Visited a university planetary robotics group today. They need a four-wheeled lunar rover prototype for driving and navigation experiments on their outdoor sand-and-rock ground. They will build two a year themselves and take them apart between campaigns.

**Fit and mass.** It rides on their lander mock-up. The deck allots 400 x 500 mm over the straight wheels and keeps its own clearance around that. Mass 12 kg.

**Driving.** At least 8 cm/s on the level, and slopes of 20 degrees. All four wheels must stay on the ground with 50 mm rocks under any one or two of them. At least 120 mm clear under the body. They navigate partly by counting wheel turns, and want a turning radius under 600 mm at the middle of the rear axle.

**Seeing.** Colour stereo from at least 600 mm up, lenses at least 90 mm apart, looking 150 degrees to each side, 25 up and 50 down. The view must stay put with the power off. They also want stereo of the ground just ahead and just behind.

**Power.** 14.4 V, 40 W on average, 3 hours per charge. Their chargers give 16.8 V through a 5.5 x 2.1 plug. A 40 W solar panel may come later; leave it out now. An emergency stop within reach.

**Knocks.** 150 N up into a wheel when it drops off a rock; a 35 N push at lens height from any side; standing on two diagonal wheels.

**Surroundings.** Fine abrasive dust, and the odd shower.

**Money and making.** Materials and bought items under 8,000 euros a rover. The group has a small machine shop with two people. It has no gear-cutting machine, and no money for tooling that serves one part only.

The designer's answer:

## What the ground does to 12 kg

The rover weighs 118 N, about 29 N a wheel. A 20 degree slope pulls it back with 118 x sin 20 = 40 N. At a wheel radius of 69 mm that is 0.7 N m per wheel, before any sinking in. Standing on two diagonal wheels puts about 59 N on each. A sideways push of 35 N at lens height is just more than the rover can take: 118 N x 0.2 m / 0.69 m = 34 N tips it, and less on hard ground, where the crowned wheels let it lean first.

## Keeping four wheels down

A rigid frame lifts a wheel on the first rock. Six wheels on bogies would fit the length, since three 138 mm wheels leave two gaps of 43 mm. But a wheel with its drive is estimated at 1.45 kg, so two more cost 2.9 kg. I take two rockers, pivoted 172 mm up, with the front axle 170 mm ahead and the rear one 192 mm behind. A 50 mm rock turns a rocker by asin(50/362) = 8 degrees; the stops allow 20.

The body must keep the rockers' mean pitch. An averaging bar would put links and joints out in the sand. Three mitre gears in a greased housing of 64 x 50 x 38 mm do the same inside the body. They are stock gears, module 1.5 with 20 teeth, because the shop cannot cut any.

A fore-and-aft push at the lenses is their worst load: 35 N x 0.52 m = 18 N m, plus an estimated 5 for the body's own imbalance. Shared between two meshes at 12.2 mm mean radius, that is 950 N each and about 280 MPa at the tooth roots. C45 yields at about 350, so this is the tightest load path in the rover. The pinion shaft's 8 mm nose sees about 1.2 kN x 11 mm / 50 mm³ = 265 MPa; 420 steel yields at about 345 even annealed.

On two diagonal wheels, up to 59 N x 0.192 m = 11.3 N m drives a rocker onto its stop. The buffer meets it 22 mm out, with 515 N. Its 5 mm dowel then bends at about 400 MPa, so it is a hardened one.

The rocker is milled from 7075, 10 mm thick. With 150 N at the rear wheel its weakest section, 13 mm high, sees 24.3 N m / 280 mm³ = 87 MPa; 7075 yields at about 500. Its pivot stands out in the dust, which an open bearing would take in, so the bearings there are sealed ones, 10 x 22 x 6 mm.

## Drives inside the wheels

A gearmotor beside the wheel would hang at axle height, 58 mm above the ground, where the brief wants 120 clear. So each 62.5 mm gearmotor lies inside its 90 mm wide wheel, in a stainless sleeve that is also the axle. The hub turns on two 30 x 42 x 7 bearings behind a lip seal, and a floating bronze slider passes on torque only.

With a drum bored 120 mm throughout and a plain 61 mm hub, the rover would weigh 12.2 kg before cables. So the drum is bored 122 mm at both ends, clear of its web and seal, and the hub has a 50 mm waist, which saves 0.37 kg. A 150 N knock on the drum's edge bends the wall beside the web, 3.7 mm thick, with 150 N x 28 mm = 4.2 N m. If only a 28 mm wide strip carries that, it sees 66 MPa. The inner edge stands 58 mm from the web, and the 4.8 mm wall there sees 80. The hub's waist sees about 1.

The motor's 6.7 mN m x 401 x 0.59 gives 1.6 N m, against 0.7 on the slope. A strut carries the sleeve. It leaves the drum on its inner side and bends back over the tread, so the load meets the steering axis at the wheel's middle. A 150 N knock at the wheel's outer edge bends its 9 x 10 mm leg with 150 N x 98.5 mm = 14.8 N m, or 110 MPa.

## Turning without ploughing

Skid steering needs no extra units, but it drags the wheels sideways and spoils the turn count. Steering all four adds an estimated 0.8 kg for a radius nobody asked for. With front steering and the inner wheel at 45 degrees, the rear axle's middle follows 362 + 155 = 517 mm.

Twisting a wheel on the spot at 59 N takes about 0.8 x 59 N x 0.09 m / 4 = 1.1 N m. A 44:1 gearmotor and a 25-tooth worm stage give 1.5. A tolerance ring slips at 2.8 N m, which limits the tooth force to 2.8 / 0.0094 = 300 N when a rock knocks the wheel. The angle sensor reads the spindle, behind the ring.

## A head that stays where it points

The mast stands on a pedestal ahead of the body, so the body opens from above. It is an 18 x 2 tube with the head's cable inside. The side push bends its lower cable slot at 57 MPa. The two pan bearings, 13 mm apart, take 14.5 N m / 0.013 m = 1.1 kN each, against a static rating of about 2.3.

Pan and tilt each have the same 16 mm gearmotor, rated 0.9 N m, and the same clutch pin, whose ring slips at 1.15. The head's weight pulls with up to 0.6 N m about the tilt axis. A counterweight at the same distance would weigh as much as the head, about 1 kg. A small tension spring leaves about 0.2 N m instead, and two friction washers hold 0.3. The motor therefore needs 0.5 N m on the level and an estimated 0.7 on the slope.

A hard push slips the clutch and lands on the tilt stop: 3.2 N m / 14 mm = 229 N. The stop's dowel sits only 4.5 mm deep and presses its hole with about 290 MPa. That is why the yoke arms are 7075; 6061 yields at about 275.

## Power, water and leads

Three hours at 40 W is 120 Wh. The pack holds 14.4 V x 10 Ah = 144 Wh and suits the given charger. It stands on ribs 3 mm above a floor with eight drains. A gutter behind the pedestal's roof reaches under the cover's edge and shelters the power board's sockets. The stop button opens the motor supply; the control logic stays on.

Leads to the legs have slack for rocker and steering at their ends together. The head cable has a 215 mm loop at the tilt joint.

## Two a year, from bar and plate

At this number a casting or moulding tool never pays. Structure is milled from 6061 and 7075, round parts are turned, and covers are cut and bent from 1 mm sheet. The cost aim also keeps the gearmotors, mitre gears and worm wheels to catalogue types. The worms are cut on a lathe; who can harden them must be asked of the group. Inner corners are rounded so ordinary cutters reach them. The chassis is one milled tub, 274 x 276 x 16 mm, with a 3 mm floor and 8 mm side walls.

## Building it and opening it

The differential's shafts are built on the bench with covers and gears, and go in as units. Then come pivots, battery, boards, pedestal, mast and head, and the rockers with their finished wheel modules. The body stays open until every lead is plugged in; the computer and the cover go on last. In service, cover and strap come off and the pack lifts straight out. Between campaigns each wheel module comes off by two screws, a plug and a cable tie.

## Against the brief

- Footprint: met, 400 x 500 mm, with nothing to spare.
- Mass: missed. The estimate is 11.8 kg before cables, and the 0.2 kg left is not sure to cover them and a new head. Both have to be weighed. Wheels, hubs and spiders are still 3.5 kg, and the first place to save: what is over must come off their walls, worked out again for the 150 N knock.
- Speed: met, 84 degrees/s x 69 mm = 10 cm/s, against 8.
- Slope: torque met; grip, and holding without a brake, to be tested.
- Rocks: met for contact, 8 degrees of 20; climbing them to be tested.
- Clear height: met, 149 mm under the body. Struts and leads hang lower close beside the wheels.
- Radius: met, 517 mm, against 600.
- Counting wheel turns: met, each wheel's gearmotor has its own encoder.
- Stereo view: met, lenses 691 mm up, still about 625 when tilted fully down, and 104 apart, 165 degrees to each side, 30 up, 60 down. The head asked for under Knocks has them at a bare 600 mm, to be measured, and further apart, outside the yoke. The mast cable's loop at both ends of pan is to be tested.
- View held without power: met on the level. On a 20 degree slope about 0.4 N m remains against the washers' 0.3, so the gearhead's drag must help, and pan has only drag to hold it; to be tested. The head asked for under Knocks cures both: balanced on its tilt axis, and without the spring, it pulls on neither joint.
- Ground stereo at both ends: met, one stereo camera each, looking 45 degrees down.
- Running time and charger: met, 144 / 40 = 3.6 hours nominal.
- Emergency stop: missed. There is one on the rear panel, but its knob is 9 mm across, and ISO 13850 wants one that the palm can work. A red mushroom button must replace it.
- Knocks: missed. Strength is met by calculation, with the least in hand in the differential's teeth and pinion shaft, but the 35 N push tips the rover: 34 N is enough sideways, and about 118 x 0.17 / 0.69 = 29 N forwards. The head must be rebuilt with its lenses and weight on the tilt axis, 600 mm up, and the axles shifted under the body until the weight lies midway between them. Tipping it then takes 118 x 0.181 / 0.6 = 35.6 N fore and aft, the most that 12 kg and 500 mm allow with these wheels. Sideways on hard ground it leans 5 degrees first, which with the weight an estimated 0.2 m up leaves 118 x 0.182 / 0.613 = 35 N. Neither is sure until a pull test shows it.
- Dust and showers: missed. Wheels, steering, pan and rocker pivots are sealed, which is to be tested, but the body has shaft slots, a 9 mm gap between its cover and each side wall, and an open front. The encoder ends of the wheel and steering gearmotors, the tilt joint's washers and plugs, the camera hub and the camera lids' ports are bare too. Covers for these have to be worked out, with ways through for the leads, after which the computer's cooling must be checked.
- Cost: not costed. The parts list has to be priced against the 8,000 euros before release.

The model that follows doesn't have the new head, the shifted axles, the mushroom button or the covers against dust and rain yet, and must not be released without them. Two more points stay open. The body shades the rear antenna toward the front; if a range test falls short, the antenna must go higher. The worm's 5 degree lead angle is not sure to lock by itself, so the steering relies on friction in its bushes and gearmotor. Should it creep under load on trial, it needs a smaller lead angle.

design.py (build123d, millimetres) builds the pieces and their assembly, and ends with product, the parts list, where each made piece names the folder of its shop programs. Its other words: bodies: what moves as one, the first standing still; joins: how the copies of a body hold; joints: a tree, each at 0 in the pose drawn; stops: copies that meet at the end of a range; couples: gears, screws, belts and cables; rolls: how it runs on the floor; springs: their two ends; cables: drawn only; order: each copy with the way it comes from, and how far; show: about six seconds of the product at work; along: threaded on before the wire is fixed; yearly: how many are made in a year; spec: the ratings, loads, sizes and flows of such a product; drives: what moves each axis; tools: tool points with their payload; tolerances: datums, sizes and fits that matter, by piece. Part 1 of 4:

FILE: design.py
"""Four-wheeled lunar rover prototype: rocker suspension, front steering, stereo head on a pan and tilt mast."""
import math

from build123d import *


# ---------------------------------------------------------------- layout (the rover faces -y, its left is +x)
TRACK, FRONT_Y, REAR_Y = 310, -170, 192
PIVOT_Z, MAST_Y, TILT_Z = 172, -84, 600
PAN_POSE = 7
ROCKER_SWING, STEER_SWING, PAN_SWING, TILT_UP, TILT_DOWN = 20, 50, 170, 33, 63  # to the stops; the controller stays a few degrees short of them
SIDES = (1, -1)

# ---------------------------------------------------------------- fits and threads
LEAD = 0.3  # lead-in chamfer of seats and shaft ends
SLIP, PIN_PRESS, BUSH_PRESS = 0.04, 0.04, 0.06  # all come off, or go on, the shaft
TIGHT = 0.02  # a seat is so much under a bearing or a dowel that is pressed in
END_PLAY = 0.1  # keeps the tolerances of a stack from loading its bearings
CLOSE = 0.03  # plus or minus, on a length that sets a play
PITCH = {2: 0.4, 2.5: 0.45, 3: 0.5, 4: 0.7, 5: 0.8}
CLEAR = {2: 2.4, 2.5: 2.9, 3: 3.4, 4: 4.5}
COUNTERBORE = {3: (6.5, 3.2), 4: (8, 4.4)}
CAP_HEAD = {2: (3.8, 2, 1.5), 2.5: (4.5, 2.5, 2), 3: (5.5, 3, 2.5), 4: (7, 4, 3)}  # across, high, key
MOTOR_D, MOTOR_L, ENCODER_L = 22, 24, 1.5  # the 4 W coreless motor of the wheels and the steering, 6.7 mN m, and the end of its built-in encoder
STOP_PIN = (2, 10)  # ISO 8734 dowel of the steering and pan stops
SENSOR, PILOT_H = (16, 2), 1.5  # an angle sensor: across, thick; a gearmotor's pilot

# ISO 15 bearings: bore, outside, width
WHEEL_BEARING, LOWER_BEARING, PIVOT_BEARING = (30, 42, 7), (12, 21, 5), (10, 22, 6)
GEAR_BEARING, PAN_BEARING, TILT_BEARING = (12, 21, 5), (20, 32, 7), (10, 19, 5)
GEAR_FLANGE, TILT_FLANGE = (23, 1.1), (21, 1)  # across, thick

# Wave springs: bore, outside, thickness, fitted height
PIVOT_SPRING, PAN_SPRING, TILT_SPRING = (10.3, 13.5, 0.25, 0.6), (25, 31.5, 0.4, 2), (17, 21, 0.3, 1.5)

# ---------------------------------------------------------------- wheel module (z outboard from the wheel's middle, y up)
WHEEL_D, WHEEL_W, DRUM_BORE, RIM_BORE, CROWN = 138, 90, 120, 122, 2  # the drum is bored wider at both ends, to save weight
GROUSERS, GROUSER_H, GROUSER_TIP, GROUSER_FLANK, GROUSER_END = 32, 4, 1.8, 15, 1.5
AXLE_Z = WHEEL_D / 2
CROWN_R = ((WHEEL_W / 2) ** 2 + CROWN ** 2) / (2 * CROWN)
WEB_IN, WEB_OUT = 13, 17
SPIDER_SCREW_R, SPIDER_POSE = 27, (-34, -34, -14, -14)
SPIDER_TOP, SPIDER_FLOOR, SPIDER_HEX, SPIDER_POCKET, SPIDER_TIP_W = 28, 21, 41, 35, 11
SPIDER_BOSS_D, SPIDER_EYE_D = 37, 18
SPIDER_BOSS_TOP, CUP_END = 34, -41
SPIDER_ROOM_D, SPIDER_PILOT_GAP, BUSH_D, BUSH_IN, BUSH_OUT = 32, 0.3, 30, 25, 33
HUB_D, HUB_PILOT_D, SHIELD_D, SHIELD_IN, SHIELD_T = 61, 47, 119.5, -15, 4
HUB_WAIST_D, HUB_WAIST_TOP = 50, 2  # ends below the spider screws' holes
HUB_SEAL, HUB_GROOVE_D, HUB_SEAL_Z, DRUM_LEAD = (117, 1.5), 117.6, SHIELD_IN + SHIELD_T / 2, 3  # O-ring: bore, cord; the length of the cone that leads it in
SEAL, SEAL_LEAD, HUB_RIB_D = (35, 42, 4), (32, 4.5), 38  # the lip's lead-in of 18 degrees: its small end, its length
WHEEL_BEARING_Z = (-6, 7)
WHEEL_CLIP = (28.6, 35, 1.5)  # lugless ring in a DIN 471 groove: groove, outside, thickness
WHEEL_CLIP_Z = WHEEL_BEARING_Z[1] + WHEEL_BEARING[2]
CUP_D, CUP_MOUTH_D, SLEEVE_NOSE = 36, 25, 24.5
LUG_IN, LUG_OUT, LUG_W, LUG_R, LUG_RING_D, LUG_SCREWS = -24, -16, 16, 38, 40, (23, 32)
LUG_SEAT, LUG_PLAY = -22, 0.1  # floor and play of the groove whose flanks take the wheel's torque into the strut
LEAD_NOTCH_W, LEAD_Z, LEAD_ANGLE = 7, -36, 50
DRIVE_GEARHEAD_L, DRIVE_FACE, DRIVE_SCREW_R, DRIVE_PILOT_D, DRIVE_SHAFT_D, DRIVE_FLATS = 37, 22, 8.5, 10, 6, 4.5  # four planetary stages
DRIVE_L, MOTOR_SEAL_CORD = DRIVE_GEARHEAD_L + MOTOR_L + ENCODER_L, 1.8
DOG, SLIDER, COUPLING_T, COUPLING_Z, SLIDER_FLOAT = (16, 10), (22, 17), 7, 24.8, 0.3
SLIDER_PLAY, FLATS_PLAY = 0.12, 0.15  # across each of the coupling's slides; across the shaft, where the set screw takes it up
STRUT_T, STRUT_TOP, STRUT_BACK, STRUT_LEG, STRUT_END, STRUT_SCREW = 10, 85, -58, 9, 12, 5.5
STRUT_KNEE, STRUT_FOOT_T, STRUT_FOOT_Y = 48, 9, (20.5, 38)
STRUT_TIE_Y = 63

# ---------------------------------------------------------------- steering unit (z up from the housing's underside, x outboard)
STEER_Z, STEER_D, STEER_H, STEER_BACK, STEER_PLATE_T = 163, 44, 39, 18, 3
STEER_LIP, STEER_LIP_D, UPPER_BEARING_Z = 4, 17, 27
MODULE, WORM_TEETH, WORM_PITCH_D, WORM_Z, WORM_HALF, WORM_BACKLASH = 0.75, 25, 8.5, 22, 5, 0.06
WORM_X = (MODULE * WORM_TEETH + WORM_PITCH_D) / 2
WORM_LEAD = math.pi * MODULE
NOSE_BUSH, TAIL_BUSH, WORM_NECK_D, WORM_COLLAR_D, WORM_COLLAR_T = (4, 9, 4), (6, 11, 7), 6.4, 9.5, 2  # bushes: bore, outside, length
WORM_NOSE, WORM_TUNNEL_D, TANG_W, TANG_L, TANG_PLAY, TAIL_SPIGOT_L = -6.5, 10.5, 2, 3, 0.1, 1.3
WORM_PLAY = 0.15  # end play between its bushes
WORM_WHEEL_D, WORM_WHEEL_W, WORM_WHEEL_HUB, WORM_SPACER_D, O_RING, ORING_Z = 20.5, 6, (16, 8), 14, (14.5, 1.5), 1.8  # the hub: across, long
STEER_RING, STEER_RING_Z = (10.5, 12, 8), 14  # tolerance ring: groove, bore, width
FOOT_DOWEL, FOOT_DOWEL_X = (4, 12), 3.5  # ISO 8734
STEER_STOP_R, STEER_STOP_TOP, STEER_SLOT_W, STEER_SLOT_DEPTH = 11, 2, 2.6, 2.3
FORK_D, FORK_FRONT, FORK_REAR, FORK_TOP, FORK_HEAD_D = 26, 10, 9, -3, 6
FORK_FLOOR = AXLE_Z + STRUT_TOP - STEER_Z
STEER_GEARHEAD_L, STEER_MOTOR_PILOT, STEER_MOTOR_SCREW_R = 24.5, 8, 8.5  # two planetary stages
STEER_MOTOR_L = STEER_GEARHEAD_L + MOTOR_L + ENCODER_L
STEER_PLATE_SCREW, STEER_PLUGS_Z, MOTOR_TIES_Y, MOTOR_LEAD_D = (-8, 30), (14, 30.5), (52, 60), 6
CAP_D, CAP_T, CAP_SPIGOT, CAP_ROOM_D, CAP_ROOF, CAP_SCREW_R, CAP_SLOT = 33, 3, 3.5, 18, 1.5, 13.5, 3
CAP_Z = UPPER_BEARING_Z + PIVOT_BEARING[2] + CAP_SPIGOT

# ---------------------------------------------------------------- rocker (from the pivot), shafts and differential
ROCKER_T, ROCKER_BOSS, ROCKER_BOSS_W, ROCKER_LAND, ROCKER_END_W = 10, 15, 14, 8, 26
ROCKER_FOOT_T, ROCKER_FOOT_H, ROCKER_FOOT_SCREW, ROCKER_BLOCK_L, ROCKER_LIP = 7, 10, 9.5, 12, 3
ROCKER_NOSE = FRONT_Y + STEER_BACK + STEER_PLATE_T
ROCKER_TAIL = REAR_Y - STRUT_T / 2
BOND_SCREW, ROCKER_TIE = (168, -19.5), (136, -16.1)  # the screw is a spare bonding point, and holds nothing
BUFFER_D, BUFFER_L, BUFFER_ARM, DOWEL_D, DOWEL_L = 8, 14, 22, 5, 26
DOWEL_SLIP_D, DOWEL_ZONE = 5.03, 0.04  # the dowels are pressed into the plate and slide into the chassis; the zone of their holes' positions
PIVOT_PLATE_T, PIVOT_PLATE_W, PIVOT_PLATE_TOP, PIVOT_LIP_D, PIVOT_SCREW = 8, 48, 16, 18, (8, -16)
CROSS_BOLT_D, CROSS_THREAD, CROSS_THREAD_L = 4, 3, 6
SHAFT_D, SHAFT_START, COLLAR_D, SHAFT_FLAT = 10, 11, 13, 0.5  # at the gears
KEY_W, KEY_L, KEY_START, SHAFT_KEYWAY, HUB_KEYWAY = 3, 14, 11.5, 1.8, 1.4  # DIN 6885 key 3 x 3
MITRE_MODULE, MITRE_TEETH, MITRE_FACE, MITRE_BACK, MITRE_HUB_D, MITRE_SCREW_Z, MITRE_BACKLASH = 1.5, 20, 8, 28, 24, 23, 0.16
BLOCK_D, BLOCK_L, SHAFT_NOSE, PINION_NOSE = 15, 16, (6, 4.5), (8, -6)  # the centre block, and the noses in it: across, end
DIFF_HALF, DIFF_ROOM, DIFF_SIDE, DIFF_BORE, DIFF_SQUARE, DIFF_COVER_T = 32, 29.5, 18, 33, 29, 4
DIFF_HOLES = [(side * x, y) for side in SIDES for x, y in ((25, -25), (15, 13.5))]
PINION_SEAT, PINION_ROOM, CARRIER_END = 31, 8, 46.5

# ---------------------------------------------------------------- chassis and body (product coordinates)
CHASSIS_Z, DECK_Z, FLOOR_T = 149, 165, 3
FLOOR_Z = CHASSIS_Z + FLOOR_T
CHASSIS_HALF, CHASSIS_DIAGONAL, RAIL, NOSE_HALF, NOSE_Y, NOSE_CHEEK = 137, 172, 8, 57, 138, 6
LIP_Y, LIP_T, LIP_Z = 122, 4, 157
RAIL_SLOT_AT, RAIL_SLOT_L, RAIL_SLOT_H, RAIL_SLOT_DEPTH = 49, 48, 10, 6
BODY_HALF, BODY_Y, BODY_TOP, SKIN_T, COVER_R, COVER_SLOT, COVER_VENT_D, COVER_VENT_Z = 120, 57, 238, 1, 2, 14, 2, 210
HOOP_T, POST_IN, POST_W, HOOP_RAIL, EARS_Z, EAR_H = 6, 108, 8, 4, (184, 224), 8
POST_X, POST_Y = POST_IN + POST_W / 2, BODY_Y - HOOP_T / 2
PANEL_SCREWS_Z, PANEL_X, PANEL_ROWS, PANEL_NOTCH = (194, 214), 92, (194, 220), (97, 12, 181)
PEDESTAL_HALF, PEDESTAL_D, PEDESTAL_TOP, PEDESTAL_WALL, PEDESTAL_ROOF, PEDESTAL_SILL = 68, 38, 221, 6, 7, 4
GUTTER_W, GUTTER_H, GUTTER_WALL = 13, 4.5, 1.5  # behind the roof and below its top
PEDESTAL_WINDOW, PEDESTAL_WINDOW_Z, PEDESTAL_SCREW_Y, PEDESTAL_PANEL_Z = (22, 33), 191, 15, (186, 208)
COLLAR_TOP, COLLAR_RIB_R, COLLAR_RIB_W, COLLAR_SCREW_Z, ROOF_SCREW = 235, 21.5, 9, 228, (64, -72)
BRACKET_T, BRACKET_R, BRACKET_TOP, BRACKET_SLOPE, BRACKET_L = 2.5, 3.5, (-150, 229), 45, 49
BRACKET_TIP, BRACKET_KNEE, BRACKET_LEG, BRACKET_FOOT = (-167, 200), (-136, 181), 18, 151
BRACKET_WINDOW = [(-147, 209, 1.5), (-157, 200, 1.5), (-131, 184, 3), (-131, 168, 2), (-123, 168, 2), (-123, 184, 3)]
BRACKET_NOTCH, BRACKET_SCREWS_Y, BRACKET_SCREW_Z = (90, 16), (132, 123), 159.5
BAR_L, BAR_FROM, BAR_TO, BAR_T, BAR_RIB, BAR_ROWS, BAR_PITCH = 92, 3, 24, 4, (11, 14, 2), (7, 20), 39
HAZARD_W, HAZARD_TO, HAZARD_BACK, HAZARD_FRONT, HAZARD_BASE = 88, 46, 5, 17, 60
BATTERY, BATTERY_Y, BATTERY_PLAY = (154, 38, 70), 37.5, 0.4  # 8 x 2 upright 18650 cells in their wrap, with the protection board at one end
STRAP_T, STRAP_W, STRAP_FOOT, STRAP_R, KERB, KERB_X = 1.5, 22, 14, 1.5, (12, 4, 11), 58
STRAP_WASHER = (3.2, 7, 0.5)  # ISO 7089 M3, over the strap's oversize holes
FOAM, FOAM_X, FOAM_GAP = (20, 20, 4), 60, 3
DRAIN_D, DRAIN_GRIDS = 5, ((80, 232), (244, 40))  # in the corners of the tub, whichever way it leans
STRAP_HALF, STRAP_SCREW_X, BATTERY_RISE, CELL_R = BATTERY[0] / 2 + 0.5, BATTERY[0] / 2 + 11, 3, 9
BOARD_T, BOARD_Z, BOARD_Y, DRIVE_BOARD, BOARD_POSTS = 1.6, 194, -15.5, (204, 64), (134, 55)  # the rear posts clear the rocker shafts by 2.8 at any angle
COMPUTER_POST, VOLTS = 18, 14.4
POWER_BOARD, POWER_Y, POWER_POSTS, POWER_POST = (104, 44), -76, (95, 35), 10
DRIVE_SOCKETS = {  # on the board: upright at its ends, flat along its front edge
    **{f"{side} {name}": (way * 88, y) for side, way in (("left", 1), ("right", -1)) for name, y in (("sensor", -24), ("front", -9), ("steering", 6), ("rear", 21))},
    "tilt": (-44, -26), "link": (-21, -26), "pan": (0, -26), "rocker sensor": (21, -26), "power": (44, -23.5)}
POWER_SOCKETS = {"battery": (-34, 15), "switch": (-31, -1), "input": (-20, 15), "stop": (-8, 15), "computer": (9, 15), "drives": (30, 15.5)}
RADIO, RADIO_AT, RADIO_SCREWS = (28, 30, 12), (-92, -26), 37
CLIP_W, CLIP_T, LEAD_CLIP, LEAD_CLIP_X, MAST_CLIP, POST_TIE_Z, POST_TIE_ROOM = 8, 0.5, (4, 9), 106, (9.5, 12), 210, 9  # clips: bore, reach

# ---------------------------------------------------------------- mast (product heights)
FOOT_D, FOOT_BORE, FLANGE_D, FLANGE_Z, FOOT_FLANGE_T, SLEEVE_FLANGE_T, FLANGE_SCREW_R = 32, 24, 58, 260, 5, 3, 24
PAN_FACE, PAN_ROOM_D, PAN_BEARING_Z, PAN_SEAL, PAN_SEAL_Z = 233, 28, (266, 279), (21.5, 1.5), 295.3
PAN_MAGNET, PAN_SENSOR, SENSOR_GAP, PAN_LEAD_D, PAN_LEAD_R, WEEP_D = (16, 20, 3), (14, 27.5, 2), 1, 5, 9.3, 2  # rings: bore, outside, thickness
PAN_STOP_Z, PAN_STOP_ANGLE, PAN_STOP_IN, PAN_STOP_OUT = 257.5, 135, 11.5, 13.5  # the tips of the foot's pin and of the spindle's
PAN_CLIP = (19, 23, 1.2)  # lugless ring in a DIN 471 groove: groove, outside, thickness
SLEEVE_D, SLEEVE_TOP, SLEEVE_PLUG_Z, PAN_NECK_D, FOOT_PLUG_ANGLES = 38, 297, 291, 24, (-45, -90)
SPINDLE_TOP, SPINDLE_CORE_D, SPINDLE_RIB_D, FLUTE_W, FLUTE_ANGLE = 334, 24, 30, 11, 24
MAST_D, MAST_WALL, MAST_FOOT, MAST_TOP, MAST_SCREWS_Z = 18, 2, 304, 587, (312, 326)
MAST_SLOT, MAST_SLOTS_Z, MAST_SOCKET_D = (9, 34), (374, 527), 18.1  # the sockets take the stock tube
PLUG_D, PLUG_L, PLUG_HEAD_D, PLUG_HEAD_T, PLUG_SLOT = 13.7, 26, 17.5, 2, (2, 1)  # slides in the raw bore of the tube
MAST_MOTOR_D, MAST_MOTOR_L, MAST_MOTOR_SCREW_R, MAST_PILOT_D, MOUNT_T = 16, 56, 6.5, 7, 5
MAST_SHAFT_D, MAST_SHAFT_L, MAST_SHAFT_FLAT = 4, 14, 0.5
CLUTCH_GAP, CLUTCH_SCREW_Z, CLUTCH_BORE_L, CLUTCH_RING = 0.5, 3, 9.5, (9.5, 11, 4)  # tolerance ring: groove, bore, width

# ---------------------------------------------------------------- tilt unit and head (from the tilt axis, y rearward)
TEE_D, TEE_HALF, SOCKET_D, SOCKET_L, SOCKET_SCREW_Z, SOCKET_RIB_W, SOCKET_RIB_R = 23, 42, 22, 30, -21, 6, 13
TILT_FACE, TEE_LEAD_X, TEE_LEAD_D, TILT_MAGNET, SENSOR_SEAT_L = 27, 31, 7, (6, 3), 3
TILT_PLUG, TILT_PLUG_Z = (11, 12, 4.5), -22  # the in-line sockets of their leads, behind the mast's socket
TILT_STOP_PIN, TILT_STOP_R, TILT_STOP_ANGLE, TILT_STOP_DEPTH = (4, 22), 14, 35, 4.5
PIN_COLLAR_D, ARM_RECESS, FRICTION_T = 12.6, (13, 1), 1
ARM_IN, ARM_T, ARM_R, PAD_OUT, PAD_Z, PAD_T, GUSSET_R, GUSSET_T = 43.5, 6, 12, 94, 41, 5, 26, 4
PAD_SCREWS_X, PAD_SCREW_Y = (64, 84), 18
BRACE_Z, BRACE_Y, BRACE_T, BRACE_SCREWS_Z = (16, 37), 10, 6, (21, 32)
BRACE_RIBS_Z, BRACE_RIB_W, BRACE_RIB_H, BRACE_RIB_TOE, BRACE_SEAM = (19, 28), 4, 3, 6, 0.3
HEAD_HALF, HEAD_FRONT, HEAD_BACK, HEAD_TOP, HEAD_WALL, HEAD_ROOF, HEAD_FILLET = 97, -26, 27, 134, 4, 3, 7.5
HEAD_Z, HEAD_BROW = PAD_Z + PAD_T, 21
RIB_WINDOW, RIB_WINDOW_R = [(-12, 58), (19, 58), (19, 108)], 3
CENTRE_WINDOW_R = 9.2  # only a thick cutter reaches the centre rib
HEAD_GAP, BASE_WINDOW, HEAD_PORT = (12, 14, 40), (32, -8, 48, 24), 38
BASELINE, LENS_Z, CAMERA_FACE, CAMERA_BOX, CAMERA_WALL, APERTURE_D = 104, 91, -23, (68, 66, 31), 2.5, 26
CAMERA_FLANGE, CAMERA_FLANGE_T, CAMERA_SCREW_PITCH, WINDOW = (80, 78), 3, 27, (30, 2)
LID_T, LID_BOSS, LID_ROOM, LID_FLOOR, LID_SCREW, LID_PORT_D, CAMERA_POSTS = 3, 54, 40, 2, 23, 10, 28
HEAD_HUB, HEAD_HUB_Z, HEAD_HUB_SCREW = (34, 14, 12), 58, 22
HEAD_CLIP, HEAD_CLIP_X, TUBE_CLIP_LEAN = (7, 9), -48, 20  # the clips at both ends of the head cable's loop: bore, reach
BALANCE_WIRE, BALANCE_D, BALANCE_COILS, BALANCE_FREE = 1.1, 8, 12.5, 27.5  # the spring between the braces
EYE_Y, EYE_Z, EYE_R, EYE_T, EYE_HOLE_D, EYE_ROOT_R = -2.5, 13.5, 2.7, 2, 2.5, 4.5  # its eye on the tee
ANCHOR_Y, ANCHOR_EYE_Z, ANCHOR_EYE_D, ANCHOR_THREAD_L, BRACE_POCKET = -3.5, 2.8, 2.4, 5, (11, 4.8, 18)  # its anchor in the head, and its room in the braces
CAMERA_SEAM = CAMERA_FACE + CAMERA_BOX[2] + CAMERA_FLANGE_T
LID_H = HEAD_BACK - HEAD_WALL - CAMERA_SEAM

UP, DOWN, RIGHT, LEFT, BACK, FORE = (0, 0, 1), (0, 0, -1), (1, 0, 0), (-1, 0, 0), (0, 1, 0), (0, -1, 0)
ON, UNDER = (Align.CENTER, Align.CENTER, Align.MIN), (Align.CENTER, Align.CENTER, Align.MAX)


# ================================================================ sketches and hole features
def at(x, y, z, out=UP):
    """The place of a hole and of its screw; out points away from the work."""
    return Plane((x, y, z), z_dir=out).location


def polar(r, angle):
    return r * math.cos(math.radians(angle)), r * math.sin(math.radians(angle))


def circle_of(r, z, count, start=0, out=UP):
    return [at(*polar(r, start + k * 360 / count), z, out) for k in range(count)]


def spokes(r, z, count, start=0):
    return [radial(r, z, start + k * 360 / count) for k in range(count)]


def radial(r, z, angle):
    return at(*polar(r, angle), z, (*polar(1, angle), 0))


def corners(dx, dy, z, y=0, out=UP):
    return [at(i * dx / 2, y + j * dy / 2, z, out) for i in SIDES for j in SIDES]


def sunk(places, depth):
    return [place * Pos(0, 0, -depth) for place in places]


def outline(points, plane=Plane.XY):
    """A closed sketch through corners (u, v), or (u, v, radius) where they are rounded."""
    with BuildSketch() as flat:
        with BuildLine():
            Polyline(*[p[:2] for p in points], close=True)
        make_face()
        for p in points:
            if len(p) > 2:
                fillet(flat.vertices().sort_by_distance((*p[:2], 0))[0], p[2])
    face = flat.face()
    return plane * (face if face.normal_at().Z > 0 else -face)


def turn(profile):
    """Revolves a half section of (radius, z) about z; a third number chamfers that corner."""
    revolve(outline(chamfered(profile), Plane.XZ), Axis.Z)


def chamfered(profile):
    points = []
    for before, p, after in zip(profile[-1:] + profile[:-1], profile, profile[1:] + profile[:1]):
        for q in (before, after) if len(p) > 2 else ():
            share = p[2] / math.dist(p[:2], q[:2])
            points.append((p[0] + (q[0] - p[0]) * share, p[1] + (q[1] - p[1]) * share))
        points += [p] if len(p) == 2 else []
    return points


def ring_profile(bore, outside, width, edge=LEAD):
    return [(bore / 2, 0, edge), (outside / 2, 0, edge), (outside / 2, width, edge), (bore / 2, width, edge)]


def seal_groove(r, groove_d, z):
    """Corners, from below, of the groove for an O-ring of 1.5 cord."""
    return [(r, z - 1), (groove_d / 2, z - 1), (groove_d / 2, z + 1), (r, z + 1)]


def drill(places, d, depth):
    with Locations(*places):
        Cylinder(d / 2, depth, align=UNDER, mode=Mode.SUBTRACT)


def countersink(places, d, mouth):
    with Locations(*places):
        Cone(d / 2, mouth / 2, (mouth - d) / 2, align=UNDER, mode=Mode.SUBTRACT)


def seat(places, d, depth):
    drill(places, d, depth)
    countersink(places, d, d + 2 * LEAD)


def tap(places, size, depth):
    """A blind thread, with its core hole three pitches deeper."""
    drill(places, size, depth)
    drill(places, size - PITCH[size], depth + 3 * PITCH[size])


def sunk_holes(places, size, depth):
    """For ISO 10642 countersunk screws."""
    drill(places, CLEAR[size], depth)
    countersink(places, CLEAR[size], 2.24 * size)


def counterbored_holes(places, size, depth):
    """For ISO 4762 cap screws."""
    drill(places, CLEAR[size], depth)
    drill(places, *COUNTERBORE[size])


def flank(module, teeth, thickness, root):
    """Points (radius, half angle) up one involute flank of a 20 degree tooth that is so thick at its pitch circle."""
    pitch = module * teeth / 2
    base = pitch * math.cos(math.radians(20))
    involute = lambda r: math.tan(a := math.acos(min(base / r, 1))) - a
    radii = [pitch - root * module, max(base, pitch - 0.7 * module), pitch, pitch + 0.5 * module, pitch + module]
    return [(r, math.degrees(thickness / 2 / pitch + involute(pitch) - involute(r))) for r in radii]


# ================================================================ wheel module
SPIDER_SCREWS = circle_of(SPIDER_SCREW_R, SPIDER_FLOOR, 6, 30)
DRIVE_SCREWS = circle_of(DRIVE_SCREW_R, SLEEVE_NOSE, 3, 90)
LUG_HOLES = [at(0, y, LUG_OUT) for y in LUG_SCREWS]
STRUT_HOLES = [at(STRUT_T / 2, STRUT_TOP - STRUT_T / 2, side * STRUT_SCREW, RIGHT) for side in SIDES]
LEAD_NOTCH_FLOOR = LEAD_Z + LEAD_NOTCH_W / 2


def drum_section(radius, edge):
    """Half section of the crowned drum with its web."""
    half, rim, bore, lip, step = WHEEL_W / 2, radius - CROWN, DRUM_BORE / 2, RIM_BORE / 2, SHIELD_IN - 1
    with BuildSketch(Plane.XZ) as section:
        with BuildLine():
            ThreePointArc((rim, -half), (radius, 0), (rim, half))
            Polyline((rim, half), (lip, half), (lip, WEB_OUT), (HUB_PILOT_D / 2, WEB_OUT), (HUB_PILOT_D / 2, WEB_IN),
                     (bore, WEB_IN), (bore, step), (lip, step - DRUM_LEAD), (lip, -half), (rim, -half))
        make_face()
        if edge:
            chamfer(section.vertices().group_by(Axis.X)[-1], edge)
    return section.sketch


def make_wheel():
    root, lean = WHEEL_D / 2 - GROUSER_H, math.tan(math.radians(GROUSER_FLANK))
    wide, narrow = GROUSER_TIP / 2 + (GROUSER_H + 1) * lean, GROUSER_TIP / 2 - lean
    crown_axis = Axis((root - CROWN_R, 0, 0), BACK)
    span = math.degrees(math.asin((WHEEL_W / 2 + 1) / CROWN_R))
    with BuildPart() as grouser:
        section = outline([(root - 1, -wide), (WHEEL_D / 2 + 1, -narrow), (WHEEL_D / 2 + 1, narrow), (root - 1, wide)])
        revolve(section.rotate(crown_axis, -span), crown_axis, 2 * span)
        revolve(drum_section(WHEEL_D / 2, GROUSER_END), Axis.Z, mode=Mode.INTERSECT)
    with BuildPart() as wheel:
        revolve(drum_section(root, 0), Axis.Z)
        with PolarLocations(0, GROUSERS):
            add(grouser.part)
        drill(sunk(SPIDER_SCREWS, SPIDER_FLOOR - WEB_OUT), CLEAR[3], WEB_OUT - WEB_IN)
    return wheel.part


HUB_PROFILE = [  # the flange and its O-ring close the drum against sand; the outer rings turn under the load, and are pressed in
    (SEAL[1] / 2, SHIELD_IN, 0.5), (SHIELD_D / 2, SHIELD_IN, LEAD), *seal_groove(SHIELD_D / 2, HUB_GROOVE_D, HUB_SEAL_Z), (SHIELD_D / 2, SHIELD_IN + SHIELD_T),
    (HUB_WAIST_D / 2, SHIELD_IN + SHIELD_T), (HUB_WAIST_D / 2, HUB_WAIST_TOP), (HUB_D / 2, HUB_WAIST_TOP), (HUB_D / 2, WEB_IN, LEAD), ((HUB_PILOT_D - SLIP) / 2, WEB_IN), ((HUB_PILOT_D - SLIP) / 2, WEB_OUT - 0.2, LEAD),
    ((WHEEL_BEARING[1] - TIGHT) / 2, WEB_OUT - 0.2, LEAD), ((WHEEL_BEARING[1] - TIGHT) / 2, WHEEL_BEARING_Z[0]), (HUB_RIB_D / 2, WHEEL_BEARING_Z[0], LEAD),
    (HUB_RIB_D / 2, SHIELD_IN + SEAL[2]), (SEAL[1] / 2, SHIELD_IN + SEAL[2])]


def make_wheel_hub():
    with BuildPart() as hub:
        turn(HUB_PROFILE)
        tap(sunk(SPIDER_SCREWS, SPIDER_FLOOR - WEB_IN), 3, 7)
    return hub.part


def spacer_profiles(bearing, levels):
    """Between two bearings: the spacer of their outer rings, and that of their inner rings."""
    bore, outside, width = bearing
    length = levels[1] - levels[0] - width
    return ring_profile(outside - 4, outside - 0.1, length, 0.2), ring_profile(bore + 0.1, bore + 3.5, length, 0.2)


WHEEL_SPACERS = spacer_profiles(WHEEL_BEARING, WHEEL_BEARING_Z)


def make_wheel_spacer():
    with BuildPart() as spacer:
        turn(WHEEL_SPACERS[0])
    return spacer.part


def make_wheel_inner_spacer():
    with BuildPart() as spacer:
        turn(WHEEL_SPACERS[1])
    return spacer.part


SPIDER_PILOT_Z = WHEEL_CLIP_Z + SPIDER_PILOT_GAP


def make_wheel_spider():
    tip, waist = DRUM_BORE / 2 - 1, SPIDER_HEX + 5
    arm = [(*polar(SPIDER_HEX, -30), 4), (waist, -SPIDER_TIP_W / 2 - 2, 16), (tip, -SPIDER_TIP_W / 2, 2),
           (tip, SPIDER_TIP_W / 2, 2), (waist, SPIDER_TIP_W / 2 + 2, 16), (*polar(SPIDER_HEX, 30), 4)]
    star = [(*tuple(Vector(x, y).rotate(Axis.Z, turned))[:2], r) for turned in (0, 120, 240) for x, y, r in arm]
    with BuildPart() as spider:
        extrude(outline(star, Plane.XY.offset(WEB_OUT)), SPIDER_TOP - WEB_OUT)
        pocket = [(*polar(SPIDER_POCKET, 30 + 60 * k), 4.5) for k in range(6)]
        extrude(outline(pocket, Plane.XY.offset(SPIDER_FLOOR)), SPIDER_TOP - SPIDER_FLOOR, mode=Mode.SUBTRACT)
        with Locations((0, 0, SPIDER_FLOOR)):
            Cylinder(SPIDER_BOSS_D / 2, SPIDER_BOSS_TOP - SPIDER_FLOOR, align=ON)
        with Locations((0, 0, SPIDER_PILOT_Z)):  # the pilot stops short of the bearing, so that the screws clamp the wheel's web
            Cylinder((WHEEL_BEARING[1] - 0.1) / 2, WEB_OUT - SPIDER_PILOT_Z, align=ON)
        drill([at(0, 0, SPIDER_PILOT_Z, DOWN)], WHEEL_BEARING[1] - 4, WEB_OUT - SPIDER_PILOT_Z)
        drill([at(0, 0, SPIDER_PILOT_Z, DOWN)], SPIDER_ROOM_D, BUSH_IN - SPIDER_PILOT_Z)
        seat([at(0, 0, BUSH_IN, DOWN)], BUSH_D, BUSH_OUT - BUSH_IN)
        drill([at(0, 0, SPIDER_BOSS_TOP)], SPIDER_EYE_D, SPIDER_BOSS_TOP - BUSH_OUT)
        drill(SPIDER_SCREWS, CLEAR[3], SPIDER_FLOOR - WEB_OUT)
    return spider.part


BUSH_PROFILE = [(0, 0), ((BUSH_D + BUSH_PRESS) / 2, 0, LEAD), ((BUSH_D + BUSH_PRESS) / 2, BUSH_OUT - BUSH_IN, LEAD), (0, BUSH_OUT - BUSH_IN)]
BUSH_POCKET = COUPLING_Z + COUPLING_T + 2 * END_PLAY - BUSH_IN
DOG_SCREW = radial(DOG[0] / 2, COUPLING_T / 2, 0)


def make_drive_bush():
    with BuildPart() as bush:
        turn(BUSH_PROFILE)
        with BuildSketch():
            RectangleRounded(SLIDER[0], SLIDER[1] + 2 * SLIDER_FLOAT, 2.1)
        extrude(amount=BUSH_POCKET, mode=Mode.SUBTRACT)
    return bush.part


def make_drive_slider():
    """An Oldham coupling: it slides along x on the dog and along y in the bush, so the gearhead carries torque only. Its faces bear 16 MPa at 3 N m."""
    with BuildPart() as slider:
        with BuildSketch():
            RectangleRounded(SLIDER[0] - SLIDER_PLAY, SLIDER[1], 2.2)
            RectangleRounded(DOG[0] + 2 * SLIDER_FLOAT, DOG[1], 1.6, mode=Mode.SUBTRACT)
        extrude(amount=COUPLING_T)
        chamfer(slider.edges().group_by(Axis.Z)[-1], LEAD)
    return slider.part


def make_drive_dog():
    """The coupling's hub. It stops on the ends of the shaft's two flats, and its set screw clamps it to them, so nothing slides or knocks there."""
    with BuildPart() as dog:
        with BuildSketch():
            RectangleRounded(DOG[0], DOG[1] - SLIDER_PLAY, 1.7)
        extrude(amount=COUPLING_T)
        chamfer(dog.edges().group_by(Axis.Z)[-1], LEAD)
        with BuildSketch():
            with Locations((FLATS_PLAY / 2, 0)):  # the play lies on the screw's side, so the dog runs true once the far flat is seated
                RectangleRounded(DRIVE_FLATS + FLATS_PLAY, DRIVE_SHAFT_D + FLATS_PLAY, 1.1)
        extrude(amount=COUPLING_T, mode=Mode.SUBTRACT)
        drill([DOG_SCREW], 4, DOG[0] / 2)
    return dog.part


def sleeve_profile(ring_r):
    journal, groove, bore, shoulder = WHEEL_BEARING[0] / 2, WHEEL_CLIP[0] / 2, MOTOR_D / 2 + 0.1, WHEEL_BEARING_Z[0]
    return [(CUP_MOUTH_D / 2, CUP_END, LEAD), (CUP_D / 2, CUP_END, 1), (CUP_D / 2, LUG_IN), (ring_r, LUG_IN), (ring_r, LUG_OUT),
            (SEAL[0] / 2, LUG_OUT), (SEAL[0] / 2, shoulder - SEAL_LEAD[1]), (SEAL_LEAD[0] / 2, shoulder), (journal, shoulder), (journal, WHEEL_CLIP_Z),
            (groove, WHEEL_CLIP_Z), (groove, WHEEL_CLIP_Z + 1.6), (journal, WHEEL_CLIP_Z + 1.6), (journal, SLEEVE_NOSE, 0.5),
            (DRIVE_PILOT_D / 2, SLEEVE_NOSE), (DRIVE_PILOT_D / 2, DRIVE_FACE), (bore, DRIVE_FACE), (bore, LUG_IN), (CUP_MOUTH_D / 2, LUG_IN)]


def make_motor_sleeve():
    with BuildPart() as sleeve:
        turn(sleeve_profile(LUG_RING_D / 2))
        with BuildSketch(Plane.XY.offset(LUG_IN)) as lug:
            Circle(LUG_RING_D / 2)
            RectangleRounded(LUG_W, LUG_R, 4, align=(Align.CENTER, Align.MIN))
            fillet([v for v in lug.vertices() if abs(v.X) > LUG_W / 4 and 0 < v.Y < LUG_RING_D / 2], 4.5)
            Circle(CUP_D / 2, mode=Mode.SUBTRACT)
        extrude(amount=LUG_OUT - LUG_IN)
        with BuildSketch(Plane.XY.offset(LUG_IN)):
            with Locations((0, CUP_D / 2 + 0.2)):
                RectangleRounded(STRUT_T + LUG_PLAY, LUG_R, 2.2, align=(Align.CENTER, Align.MIN))
        extrude(amount=LUG_SEAT - LUG_IN, mode=Mode.SUBTRACT)
        counterbored_holes(LUG_HOLES, 3, LUG_OUT - LUG_IN)
        sunk_holes(DRIVE_SCREWS, 2.5, SLEEVE_NOSE - DRIVE_FACE)
        with Locations(Pos(0, 0, LEAD_NOTCH_FLOOR) * Rot(0, 0, LEAD_ANGLE)):  # open, so that the motor slides in with its lead
            Box(CUP_D, LEAD_NOTCH_W, CUP_D, align=(Align.MIN, Align.CENTER, Align.MAX), mode=Mode.SUBTRACT)
    return sleeve.part


def make_strut():
    inner, under, heel = STRUT_BACK + STRUT_LEG, STRUT_TOP - STRUT_T, LUG_SEAT - STRUT_FOOT_T
    low, high = STRUT_FOOT_Y
    side = [(STRUT_END, STRUT_TOP), (STRUT_BACK, STRUT_TOP, 3), (STRUT_BACK, STRUT_KNEE, 6), (heel, high - 7, 4.5), (heel, low),
            (LUG_SEAT, low), (LUG_SEAT, high), (inner, STRUT_KNEE + 6, 4.5), (inner, under, 4.5), (STRUT_END, under)]
    with BuildPart() as strut:
        extrude(outline(side, Plane.ZY), STRUT_T / 2, both=True)
        drill(STRUT_HOLES, CLEAR[3], STRUT_T)
        feet = sunk(LUG_HOLES, LUG_OUT - LUG_SEAT)
        drill(feet[:1], 3, STRUT_FOOT_T)
        drill(feet[1:], 3, 2 * STRUT_FOOT_T)
    return strut.part


# ================================================================ steering unit
CAP_SCREWS = circle_of(CAP_SCREW_R, CAP_T, 3, 30)
STEER_MOTOR_SCREWS = [at(WORM_X, STEER_BACK, WORM_Z + side * STEER_MOTOR_SCREW_R, FORE) for side in SIDES]
FOOT_HOLES = [(side * ROCKER_FOOT_SCREW, ROCKER_FOOT_H / 2) for side in SIDES]
FOOT_DOWELS = [at(side * FOOT_DOWEL_X, STEER_BACK, ROCKER_FOOT_H / 2, BACK) for side in SIDES]  # they set the housing square on the rocker, and carry the leg's shear
FOOT_DOWEL_IN = (FOOT_DOWEL[1] - STEER_PLATE_T) / 2
FORK_SCREWS = [at(side * STRUT_SCREW, STRUT_T / 2, FORK_FLOOR - STRUT_T / 2, BACK) for side in SIDES]
STEER_PLUGS = [at(STEER_D / 2, 0, z, RIGHT) for z in STEER_PLUGS_Z]
STEER_STOPS = circle_of(STEER_STOP_R, FORK_TOP, 2)


def make_left_steering_housing():
    r = STEER_D / 2
    with BuildPart() as housing:
        with BuildSketch():
            with BuildLine():
                ThreePointArc((-r, 0), (0, -r), (r, 0))
                Polyline((r, 0), (r, STEER_BACK), (-r, STEER_BACK), (-r, 0))
            make_face()
        extrude(amount=STEER_H)
        drill([at(0, 0, STEER_H)], CAP_D + 0.5, STEER_H - CAP_Z)
        seat([at(0, 0, CAP_Z)], PIVOT_BEARING[1], CAP_Z - UPPER_BEARING_Z)
        drill([at(0, 0, CAP_Z)], LOWER_BEARING[1], CAP_Z - STEER_LIP + 2 * END_PLAY)  # the lower bearing floats
        seat([at(0, 0, 0, DOWN)], STEER_LIP_D, STEER_LIP)
        with BuildSketch():  # the ends of these two slots stop the spindle's pins
            half = STEER_SWING - math.degrees((STEER_SLOT_W - STOP_PIN[0]) / 2 / STEER_STOP_R)
            for middle in (0, 180):
                SlotArc(CenterArc((0, 0), STEER_STOP_R, middle - half, 2 * half), STEER_SLOT_W)
        extrude(amount=STEER_SLOT_DEPTH, mode=Mode.SUBTRACT)
        tap([Pos(0, 0, CAP_Z - CAP_T) * place for place in CAP_SCREWS], 2, 4.5)
        with Locations((0, 0, CAP_Z - CAP_SLOT)):  # way for the sensor's lead
            Box(CAP_SLOT, STEER_BACK, STEER_H, align=(Align.CENTER, Align.MIN, Align.MIN), mode=Mode.SUBTRACT)
        worm = [at(WORM_X, STEER_BACK, WORM_Z, BACK)]
        seat(worm, TAIL_BUSH[1], TAIL_BUSH[2])
        drill(worm, WORM_TUNNEL_D, STEER_BACK - WORM_NOSE)
        drill(worm, NOSE_BUSH[1], STEER_BACK - WORM_NOSE + NOSE_BUSH[2])
        drill(worm, NOSE_BUSH[1] - 2.5, STEER_BACK - WORM_NOSE + NOSE_BUSH[2] + 0.5)
        tap([at(x, STEER_BACK, z, BACK) for x, z in FOOT_HOLES], 4, 7)
        seat(FOOT_DOWELS, FOOT_DOWEL[0] - TIGHT, FOOT_DOWEL_IN + 0.5)
        tap([at(STEER_PLATE_SCREW[0], STEER_BACK, STEER_PLATE_SCREW[1], BACK)], 3, 6)
        drill(STEER_PLUGS, 3, r - 9)
    return housing.part


def make_right_steering_housing():
    with BuildPart() as housing:
        add(mirror(make_left_steering_housing(), Plane.YZ, mode=Mode.PRIVATE))
    return housing.part


def make_left_motor_plate():
    r, notch, back = STEER_D / 2, CAP_SLOT / 2 + 0.5, STEER_BACK + STEER_PLATE_T
    face = [(-r, 0), (r, 0), (r, STEER_H), (notch, STEER_H), (notch, CAP_Z - CAP_SLOT, 1.5), (-notch, CAP_Z - CAP_SLOT, 1.5), (-notch, STEER_H), (-r, STEER_H)]
    with BuildPart() as plate:
        extrude(outline(face, Plane.XZ.offset(-back)), STEER_PLATE_T)
        drill([at(WORM_X, back, WORM_Z, BACK)], STEER_MOTOR_PILOT, STEER_PLATE_T)
        drill([at(x, back, z, BACK) for x, z in FOOT_HOLES] + sunk(FOOT_DOWELS, -STEER_PLATE_T), CLEAR[4], STEER_PLATE_T)
        drill([at(STEER_PLATE_SCREW[0], back, STEER_PLATE_SCREW[1], BACK)], CLEAR[3], STEER_PLATE_T)
        sunk_holes(STEER_MOTOR_SCREWS, 2, STEER_PLATE_T)
    return plate.part


def make_right_motor_plate():
    with BuildPart() as plate:
        add(mirror(make_left_motor_plate(), Plane.YZ, mode=Mode.PRIVATE))
    return plate.part


LOWER_BEARING_TOP, SPINDLE_END = STEER_LIP + LOWER_BEARING[2], UPPER_BEARING_Z + PIVOT_BEARING[2] - 0.2
WORM_WHEEL_FOOT, WORM_WHEEL_TOP, STEER_LAND_R = WORM_Z - WORM_WHEEL_W / 2 - WORM_WHEEL_HUB[1], WORM_Z + WORM_WHEEL_W / 2, (STEER_RING[1] - SLIP) / 2
STEER_SPINDLE_PROFILE = [
    (0, FORK_FLOOR - STRUT_T), (FORK_D / 2, FORK_FLOOR - STRUT_T, 0.5), (FORK_D / 2, FORK_TOP, 0.5), (STEER_LIP_D / 2 - 0.15, FORK_TOP),
    *seal_groove(STEER_LIP_D / 2 - 0.15, O_RING[0], ORING_Z), (STEER_LIP_D / 2 - 0.15, STEER_LIP - 0.4), (7.25, STEER_LIP - 0.4), (7.25, STEER_LIP), (LOWER_BEARING[0] / 2, STEER_LIP),
    (LOWER_BEARING[0] / 2, LOWER_BEARING_TOP), (STEER_LAND_R, LOWER_BEARING_TOP + 1), (STEER_LAND_R, STEER_RING_Z), (STEER_RING[0] / 2, STEER_RING_Z),
    (STEER_RING[0] / 2, STEER_RING_Z + STEER_RING[2]), (STEER_LAND_R, STEER_RING_Z + STEER_RING[2]), (STEER_LAND_R, UPPER_BEARING_Z, 0.2),
    (PIVOT_BEARING[0] / 2, UPPER_BEARING_Z), (PIVOT_BEARING[0] / 2, SPINDLE_END, LEAD), (0, SPINDLE_END)]

def make_steering_spindle():
    """The worm wheel drives it through the tolerance ring in its groove. A knock on the wheel slips that ring before a tooth yields; the sensor reads the spindle, so no angle is lost."""
    with BuildPart() as spindle:
        turn(STEER_SPINDLE_PROFILE)
        with Locations((0, END_PLAY / 2, FORK_FLOOR)):
            Box(FORK_D, STRUT_T + END_PLAY, STRUT_T, align=UNDER, mode=Mode.SUBTRACT)
        with Locations((0, FORK_REAR + FORK_D / 2, FORK_TOP), (0, -FORK_FRONT - FORK_D / 2, FORK_TOP)):
            Box(FORK_D, FORK_D, FORK_D, align=UNDER, mode=Mode.SUBTRACT)
        drill(sunk(FORK_SCREWS, -FORK_REAR), FORK_HEAD_D, FORK_REAR)  # the heads pass the rear cheek and clamp the strut to the front one
        drill(FORK_SCREWS, 3, FORK_D)
        drill(STEER_STOPS, STOP_PIN[0] - TIGHT, FORK_TOP - FORK_FLOOR)
        tap([at(0, 0, SPINDLE_END)], 4, 9.5)
    return spindle.part


WORM_TIP_R, WORM_ROOT_R = WORM_PITCH_D / 2 + MODULE, WORM_PITCH_D / 2 - 1.25 * MODULE
WORM_SHOULDER, WORM_START = STEER_BACK - TAIL_BUSH[2], WORM_NOSE - NOSE_BUSH[2]
WORM_ROOT_GAP = WORM_LEAD / 2 - 2.5 * MODULE * math.tan(math.radians(20))


def worm_profile(stock=0):
    """With stock on the journals and thrust faces, which are ground after hardening."""
    nose, tail, neck, collar = (NOSE_BUSH[0] - SLIP) / 2 + stock, (TAIL_BUSH[0] - SLIP) / 2 + stock, WORM_NECK_D / 2, WORM_COLLAR_D / 2
    front, back = WORM_NOSE - stock, WORM_SHOULDER - WORM_PLAY + stock
    return [(0, WORM_START), (nose, WORM_START, LEAD + stock), (nose, front), (neck, front), (neck, -WORM_HALF), (WORM_TIP_R, -WORM_HALF), (WORM_TIP_R, WORM_HALF),
            (neck, WORM_HALF), (neck, WORM_SHOULDER - WORM_COLLAR_T), (collar, WORM_SHOULDER - WORM_COLLAR_T), (collar, back), (tail, back),
            (tail, STEER_BACK, LEAD + stock), (0, STEER_BACK)]


def make_worm():
    out = WORM_TIP_R + 0.2
    mouth = WORM_ROOT_GAP / 2 + (out - WORM_ROOT_R) * math.tan(math.radians(20))
    with BuildPart() as groove:
        section = outline([(WORM_ROOT_R, -WORM_ROOT_GAP / 2), (out, -mouth), (out, mouth), (WORM_ROOT_R, WORM_ROOT_GAP / 2)], Plane.XZ)
        sweep(section, Edge.make_helix(WORM_LEAD, WORM_LEAD, WORM_PITCH_D / 2), is_frenet=True)
    with BuildPart() as worm:
        turn(worm_profile())
        for k in range(-3, 3):
            with Locations(Pos(0, 0, k * WORM_LEAD) * Rot(0, 0, -90)):
                add(groove.part, mode=Mode.SUBTRACT)
        with Locations((0, 0, STEER_BACK)):
            Box(TANG_W + TANG_PLAY, WORM_PITCH_D, TANG_L, align=UNDER, mode=Mode.SUBTRACT)
    return worm.part


NOSE_BUSH_PROFILE = ring_profile(NOSE_BUSH[0], NOSE_BUSH[1] + PIN_PRESS, NOSE_BUSH[2], 0.2)
TAIL_BUSH_PROFILE = [*ring_profile(TAIL_BUSH[0], TAIL_BUSH[1] + PIN_PRESS, TAIL_BUSH[2], 0.2)[:3], ((STEER_MOTOR_PILOT - TIGHT) / 2, TAIL_BUSH[2]),
                     ((STEER_MOTOR_PILOT - TIGHT) / 2, TAIL_BUSH[2] + TAIL_SPIGOT_L, 0.2), (TAIL_BUSH[0] / 2, TAIL_BUSH[2] + TAIL_SPIGOT_L, 0.2)]
WORM_SPACER_PROFILE = [corner[:2] for corner in ring_profile(STEER_RING[1] + 0.1, WORM_SPACER_D, UPPER_BEARING_Z - WORM_WHEEL_TOP - END_PLAY / 2)]


def make_worm_wheel_spacer():
    with BuildPart() as spacer:  # one on each side keeps the wheel level with the worm, and leaves it free to slip
        turn(WORM_SPACER_PROFILE)
    return spacer.part


def make_worm_nose_bush():
    with BuildPart() as bush:  # its face takes the worm's thrust
        turn(NOSE_BUSH_PROFILE)
    return bush.part


def make_worm_tail_bush():
    """Its spigot and the gearmotor's pilot share one reamed hole of the motor plate, which sets the gearmotor on the worm's axis."""
    with BuildPart() as bush:  # takes the thrust the other way, and is backed by the motor plate
        turn(TAIL_BUSH_PROFILE)
    return bush.part


CAP_PROFILE = [(0, CAP_T), (CAP_D / 2, CAP_T, LEAD), (CAP_D / 2, 0), (PIVOT_BEARING[1] / 2 - 0.05, 0), (PIVOT_BEARING[1] / 2 - 0.05, -CAP_SPIGOT, LEAD),
               (CAP_ROOM_D / 2, -CAP_SPIGOT), (CAP_ROOM_D / 2, CAP_ROOF), (0, CAP_ROOF)]


def make_sensor_cap():
    with BuildPart() as cap:
        turn(CAP_PROFILE)
        Box(CAP_SLOT, CAP_D, CAP_SPIGOT, align=(Align.CENTER, Align.MIN, Align.MAX), mode=Mode.SUBTRACT)
        sunk_holes(CAP_SCREWS, 2, CAP_T)
    return cap.part


# ================================================================ rockers and differential
ROCKER_SOLE = STEER_Z - PIVOT_Z
ROCKER_SEAT = AXLE_Z + STRUT_TOP - PIVOT_Z
ROCKER_FOOT_SCREWS = [at(x, ROCKER_NOSE + ROCKER_FOOT_T, ROCKER_SOLE + z, BACK) for x, z in FOOT_HOLES]
ROCKER_DOWELS = [at(side * FOOT_DOWEL_X, ROCKER_NOSE, ROCKER_SOLE + ROCKER_FOOT_H / 2, FORE) for side in SIDES]
ROCKER_TAIL_HOLES = [at(side * STRUT_SCREW, ROCKER_TAIL, ROCKER_SEAT - STRUT_T / 2, BACK) for side in SIDES]
BUFFER_Y, BUFFER_Z = tuple(Vector(BUFFER_ARM, -ROCKER_LAND - BUFFER_D / 2).rotate(Axis.Z, -ROCKER_SWING))[:2]
PIVOT_FACE = CHASSIS_HALF + PIVOT_PLATE_T
PIVOT_SCREWS = [at(side * PIVOT_SCREW[0], PIVOT_SCREW[1], PIVOT_FACE) for side in SIDES]
PIVOT_DOWELS = [at(side * BUFFER_Y, BUFFER_Z, PIVOT_FACE) for side in SIDES]
DOWEL_DEPTH = DOWEL_L - BUFFER_L - PIVOT_PLATE_T


def make_rocker():
    flat, foot, block = ROCKER_BOSS_W / 2, ROCKER_NOSE + ROCKER_FOOT_T, ROCKER_TAIL - ROCKER_BLOCK_L
    instep, top, sole = ROCKER_SOLE + ROCKER_FOOT_H, ROCKER_SEAT + ROCKER_LIP, ROCKER_SEAT - STRUT_T
    side = [(ROCKER_NOSE, instep), (foot, instep), (-22, 6, 12), (-flat, ROCKER_BOSS, 3), (flat, ROCKER_BOSS, 3), (15, 7, 6), (block, top),
            (ROCKER_TAIL + STRUT_T, top), (ROCKER_TAIL + STRUT_T, ROCKER_SEAT), (ROCKER_TAIL, ROCKER_SEAT), (ROCKER_TAIL, sole), (block, sole),
            (30, -ROCKER_LAND), (14, -ROCKER_LAND, 6), (flat, -ROCKER_BOSS, 3), (-flat, -ROCKER_BOSS, 3), (-14, -ROCKER_LAND, 6), (-30, -ROCKER_LAND),
            (foot, ROCKER_SOLE), (ROCKER_NOSE, ROCKER_SOLE)]
    wide, slim = ROCKER_END_W / 2, ROCKER_T / 2
    plan = [(wide, ROCKER_NOSE), (wide, foot), (slim, foot), (slim, block), (wide, block), (wide, ROCKER_TAIL + STRUT_T)]
    with BuildPart() as rocker:
        extrude(outline(side, Plane.YZ), wide, both=True)
        extrude(outline(plan + [(-x, y) for x, y in plan[::-1]]), 2 * ROCKER_BOSS, both=True, mode=Mode.INTERSECT)
        drill([at(slim, 0, 0, RIGHT)], PIVOT_BEARING[0], ROCKER_T)
        for way in SIDES:
            countersink([at(way * slim, 0, 0, (way, 0, 0))], PIVOT_BEARING[0], PIVOT_BEARING[0] + 2 * LEAD)
        drill([at(0, 0, ROCKER_BOSS)], CROSS_BOLT_D, 2 * ROCKER_BOSS)
        drill(ROCKER_FOOT_SCREWS, CLEAR[4], ROCKER_FOOT_T)
        seat(ROCKER_DOWELS, FOOT_DOWEL[0], FOOT_DOWEL_IN + 1)
        tap(ROCKER_TAIL_HOLES, 3, 7.5)
        drill([at(slim, *BOND_SCREW, RIGHT)], 3, ROCKER_T)
    return rocker.part


def make_pivot_plate():
    half, foot = PIVOT_PLATE_W / 2, CHASSIS_Z - PIVOT_Z
    with BuildPart() as plate:
        extrude(outline([(-half, foot, 2), (half, foot, 2), (half, PIVOT_PLATE_TOP, 2), (-half, PIVOT_PLATE_TOP, 2)], Plane.XY.offset(CHASSIS_HALF)), PIVOT_PLATE_T)
        seat([at(0, 0, CHASSIS_HALF, DOWN)], *PIVOT_BEARING[1:])
        drill([at(0, 0, PIVOT_FACE)], PIVOT_LIP_D, PIVOT_PLATE_T)
        counterbored_holes(PIVOT_SCREWS, 4, PIVOT_PLATE_T)
        drill(PIVOT_DOWELS, DOWEL_D - TIGHT, PIVOT_PLATE_T)
    return plate.part


SHAFT_END, ROCKER_IN = (TRACK + ROCKER_T) / 2, (TRACK - ROCKER_T) / 2


def gear_end(nose_d, nose_end):
    """Half section of a shaft from its nose in the centre block to the back of its gear."""
    nose = (nose_d - SLIP) / 2
    return [(0, nose_end), (nose, nose_end, LEAD), (nose, SHAFT_START), (SHAFT_D / 2, SHAFT_START, LEAD), (SHAFT_D / 2, MITRE_BACK)]


SHAFT_PROFILE = [*gear_end(*SHAFT_NOSE), (GEAR_BEARING[0] / 2, MITRE_BACK, LEAD), (GEAR_BEARING[0] / 2, CHASSIS_HALF),
                 (PIVOT_BEARING[0] / 2, CHASSIS_HALF), (PIVOT_BEARING[0] / 2, ROCKER_IN - 4), ((PIVOT_BEARING[0] - SLIP) / 2, ROCKER_IN - 3),
                 ((PIVOT_BEARING[0] - SLIP) / 2, SHAFT_END, 0.5), (0, SHAFT_END)]
KEYWAY_FLOOR, KEYWAY_L = SHAFT_D / 2 - SHAFT_KEYWAY, KEY_L + 2 * KEY_W
KEYWAY_MIDDLE = KEY_START + KEY_L + KEY_W / 2 - KEYWAY_L / 2


def make_rocker_shaft():
    """Keyway and cross hole are cut in one set-up, in line: with the gear's timed keyway that sets the body level within half a degree."""
    with BuildPart() as shaft:
        turn(SHAFT_PROFILE)
        with BuildSketch(Plane((0, KEYWAY_FLOOR, KEYWAY_MIDDLE), x_dir=UP, z_dir=BACK)):  # open toward the nose
            SlotOverall(KEYWAY_L, KEY_W)
        extrude(amount=SHAFT_KEYWAY, mode=Mode.SUBTRACT)
        drill([at(0, PIVOT_BEARING[0] / 2, TRACK / 2, BACK)], CROSS_BOLT_D, PIVOT_BEARING[0])
    return shaft.part


PIVOT_SPACER_PROFILE = ring_profile(PIVOT_BEARING[0] + 0.1, COLLAR_D + 0.5, ROCKER_IN - PIVOT_SPRING[3] - CHASSIS_HALF - PIVOT_BEARING[2], 0.2)


def make_pivot_spacer():
    with BuildPart() as spacer:  # a wave spring behind it takes up the shaft's end play
        turn(PIVOT_SPACER_PROFILE)
    return spacer.part


PINION_END = PINION_SEAT + 2 * PIVOT_BEARING[2] - 0.2
PINION_PROFILE = [*gear_end(*PINION_NOSE), (COLLAR_D / 2, MITRE_BACK), (COLLAR_D / 2, PINION_SEAT),
                  (PIVOT_BEARING[0] / 2, PINION_SEAT), (PIVOT_BEARING[0] / 2, PINION_END, LEAD), (0, PINION_END)]


def make_pinion_shaft():
    with BuildPart() as shaft:
        turn(PINION_PROFILE)
        with Locations((0, SHAFT_D - SHAFT_FLAT, MITRE_SCREW_Z)):  # the pinion is an idler: its screw turns only the sensor's magnet
            Box(SHAFT_D, SHAFT_D, 7, mode=Mode.SUBTRACT)
        tap([at(0, 0, PINION_END)], 4, 9.5)
    return shaft.part


BLOCK_PROFILE = ring_profile(SHAFT_NOSE[0], BLOCK_D, BLOCK_L)
BLOCK_HOLE = at(BLOCK_D / 2, 0, BLOCK_L / 2, RIGHT)
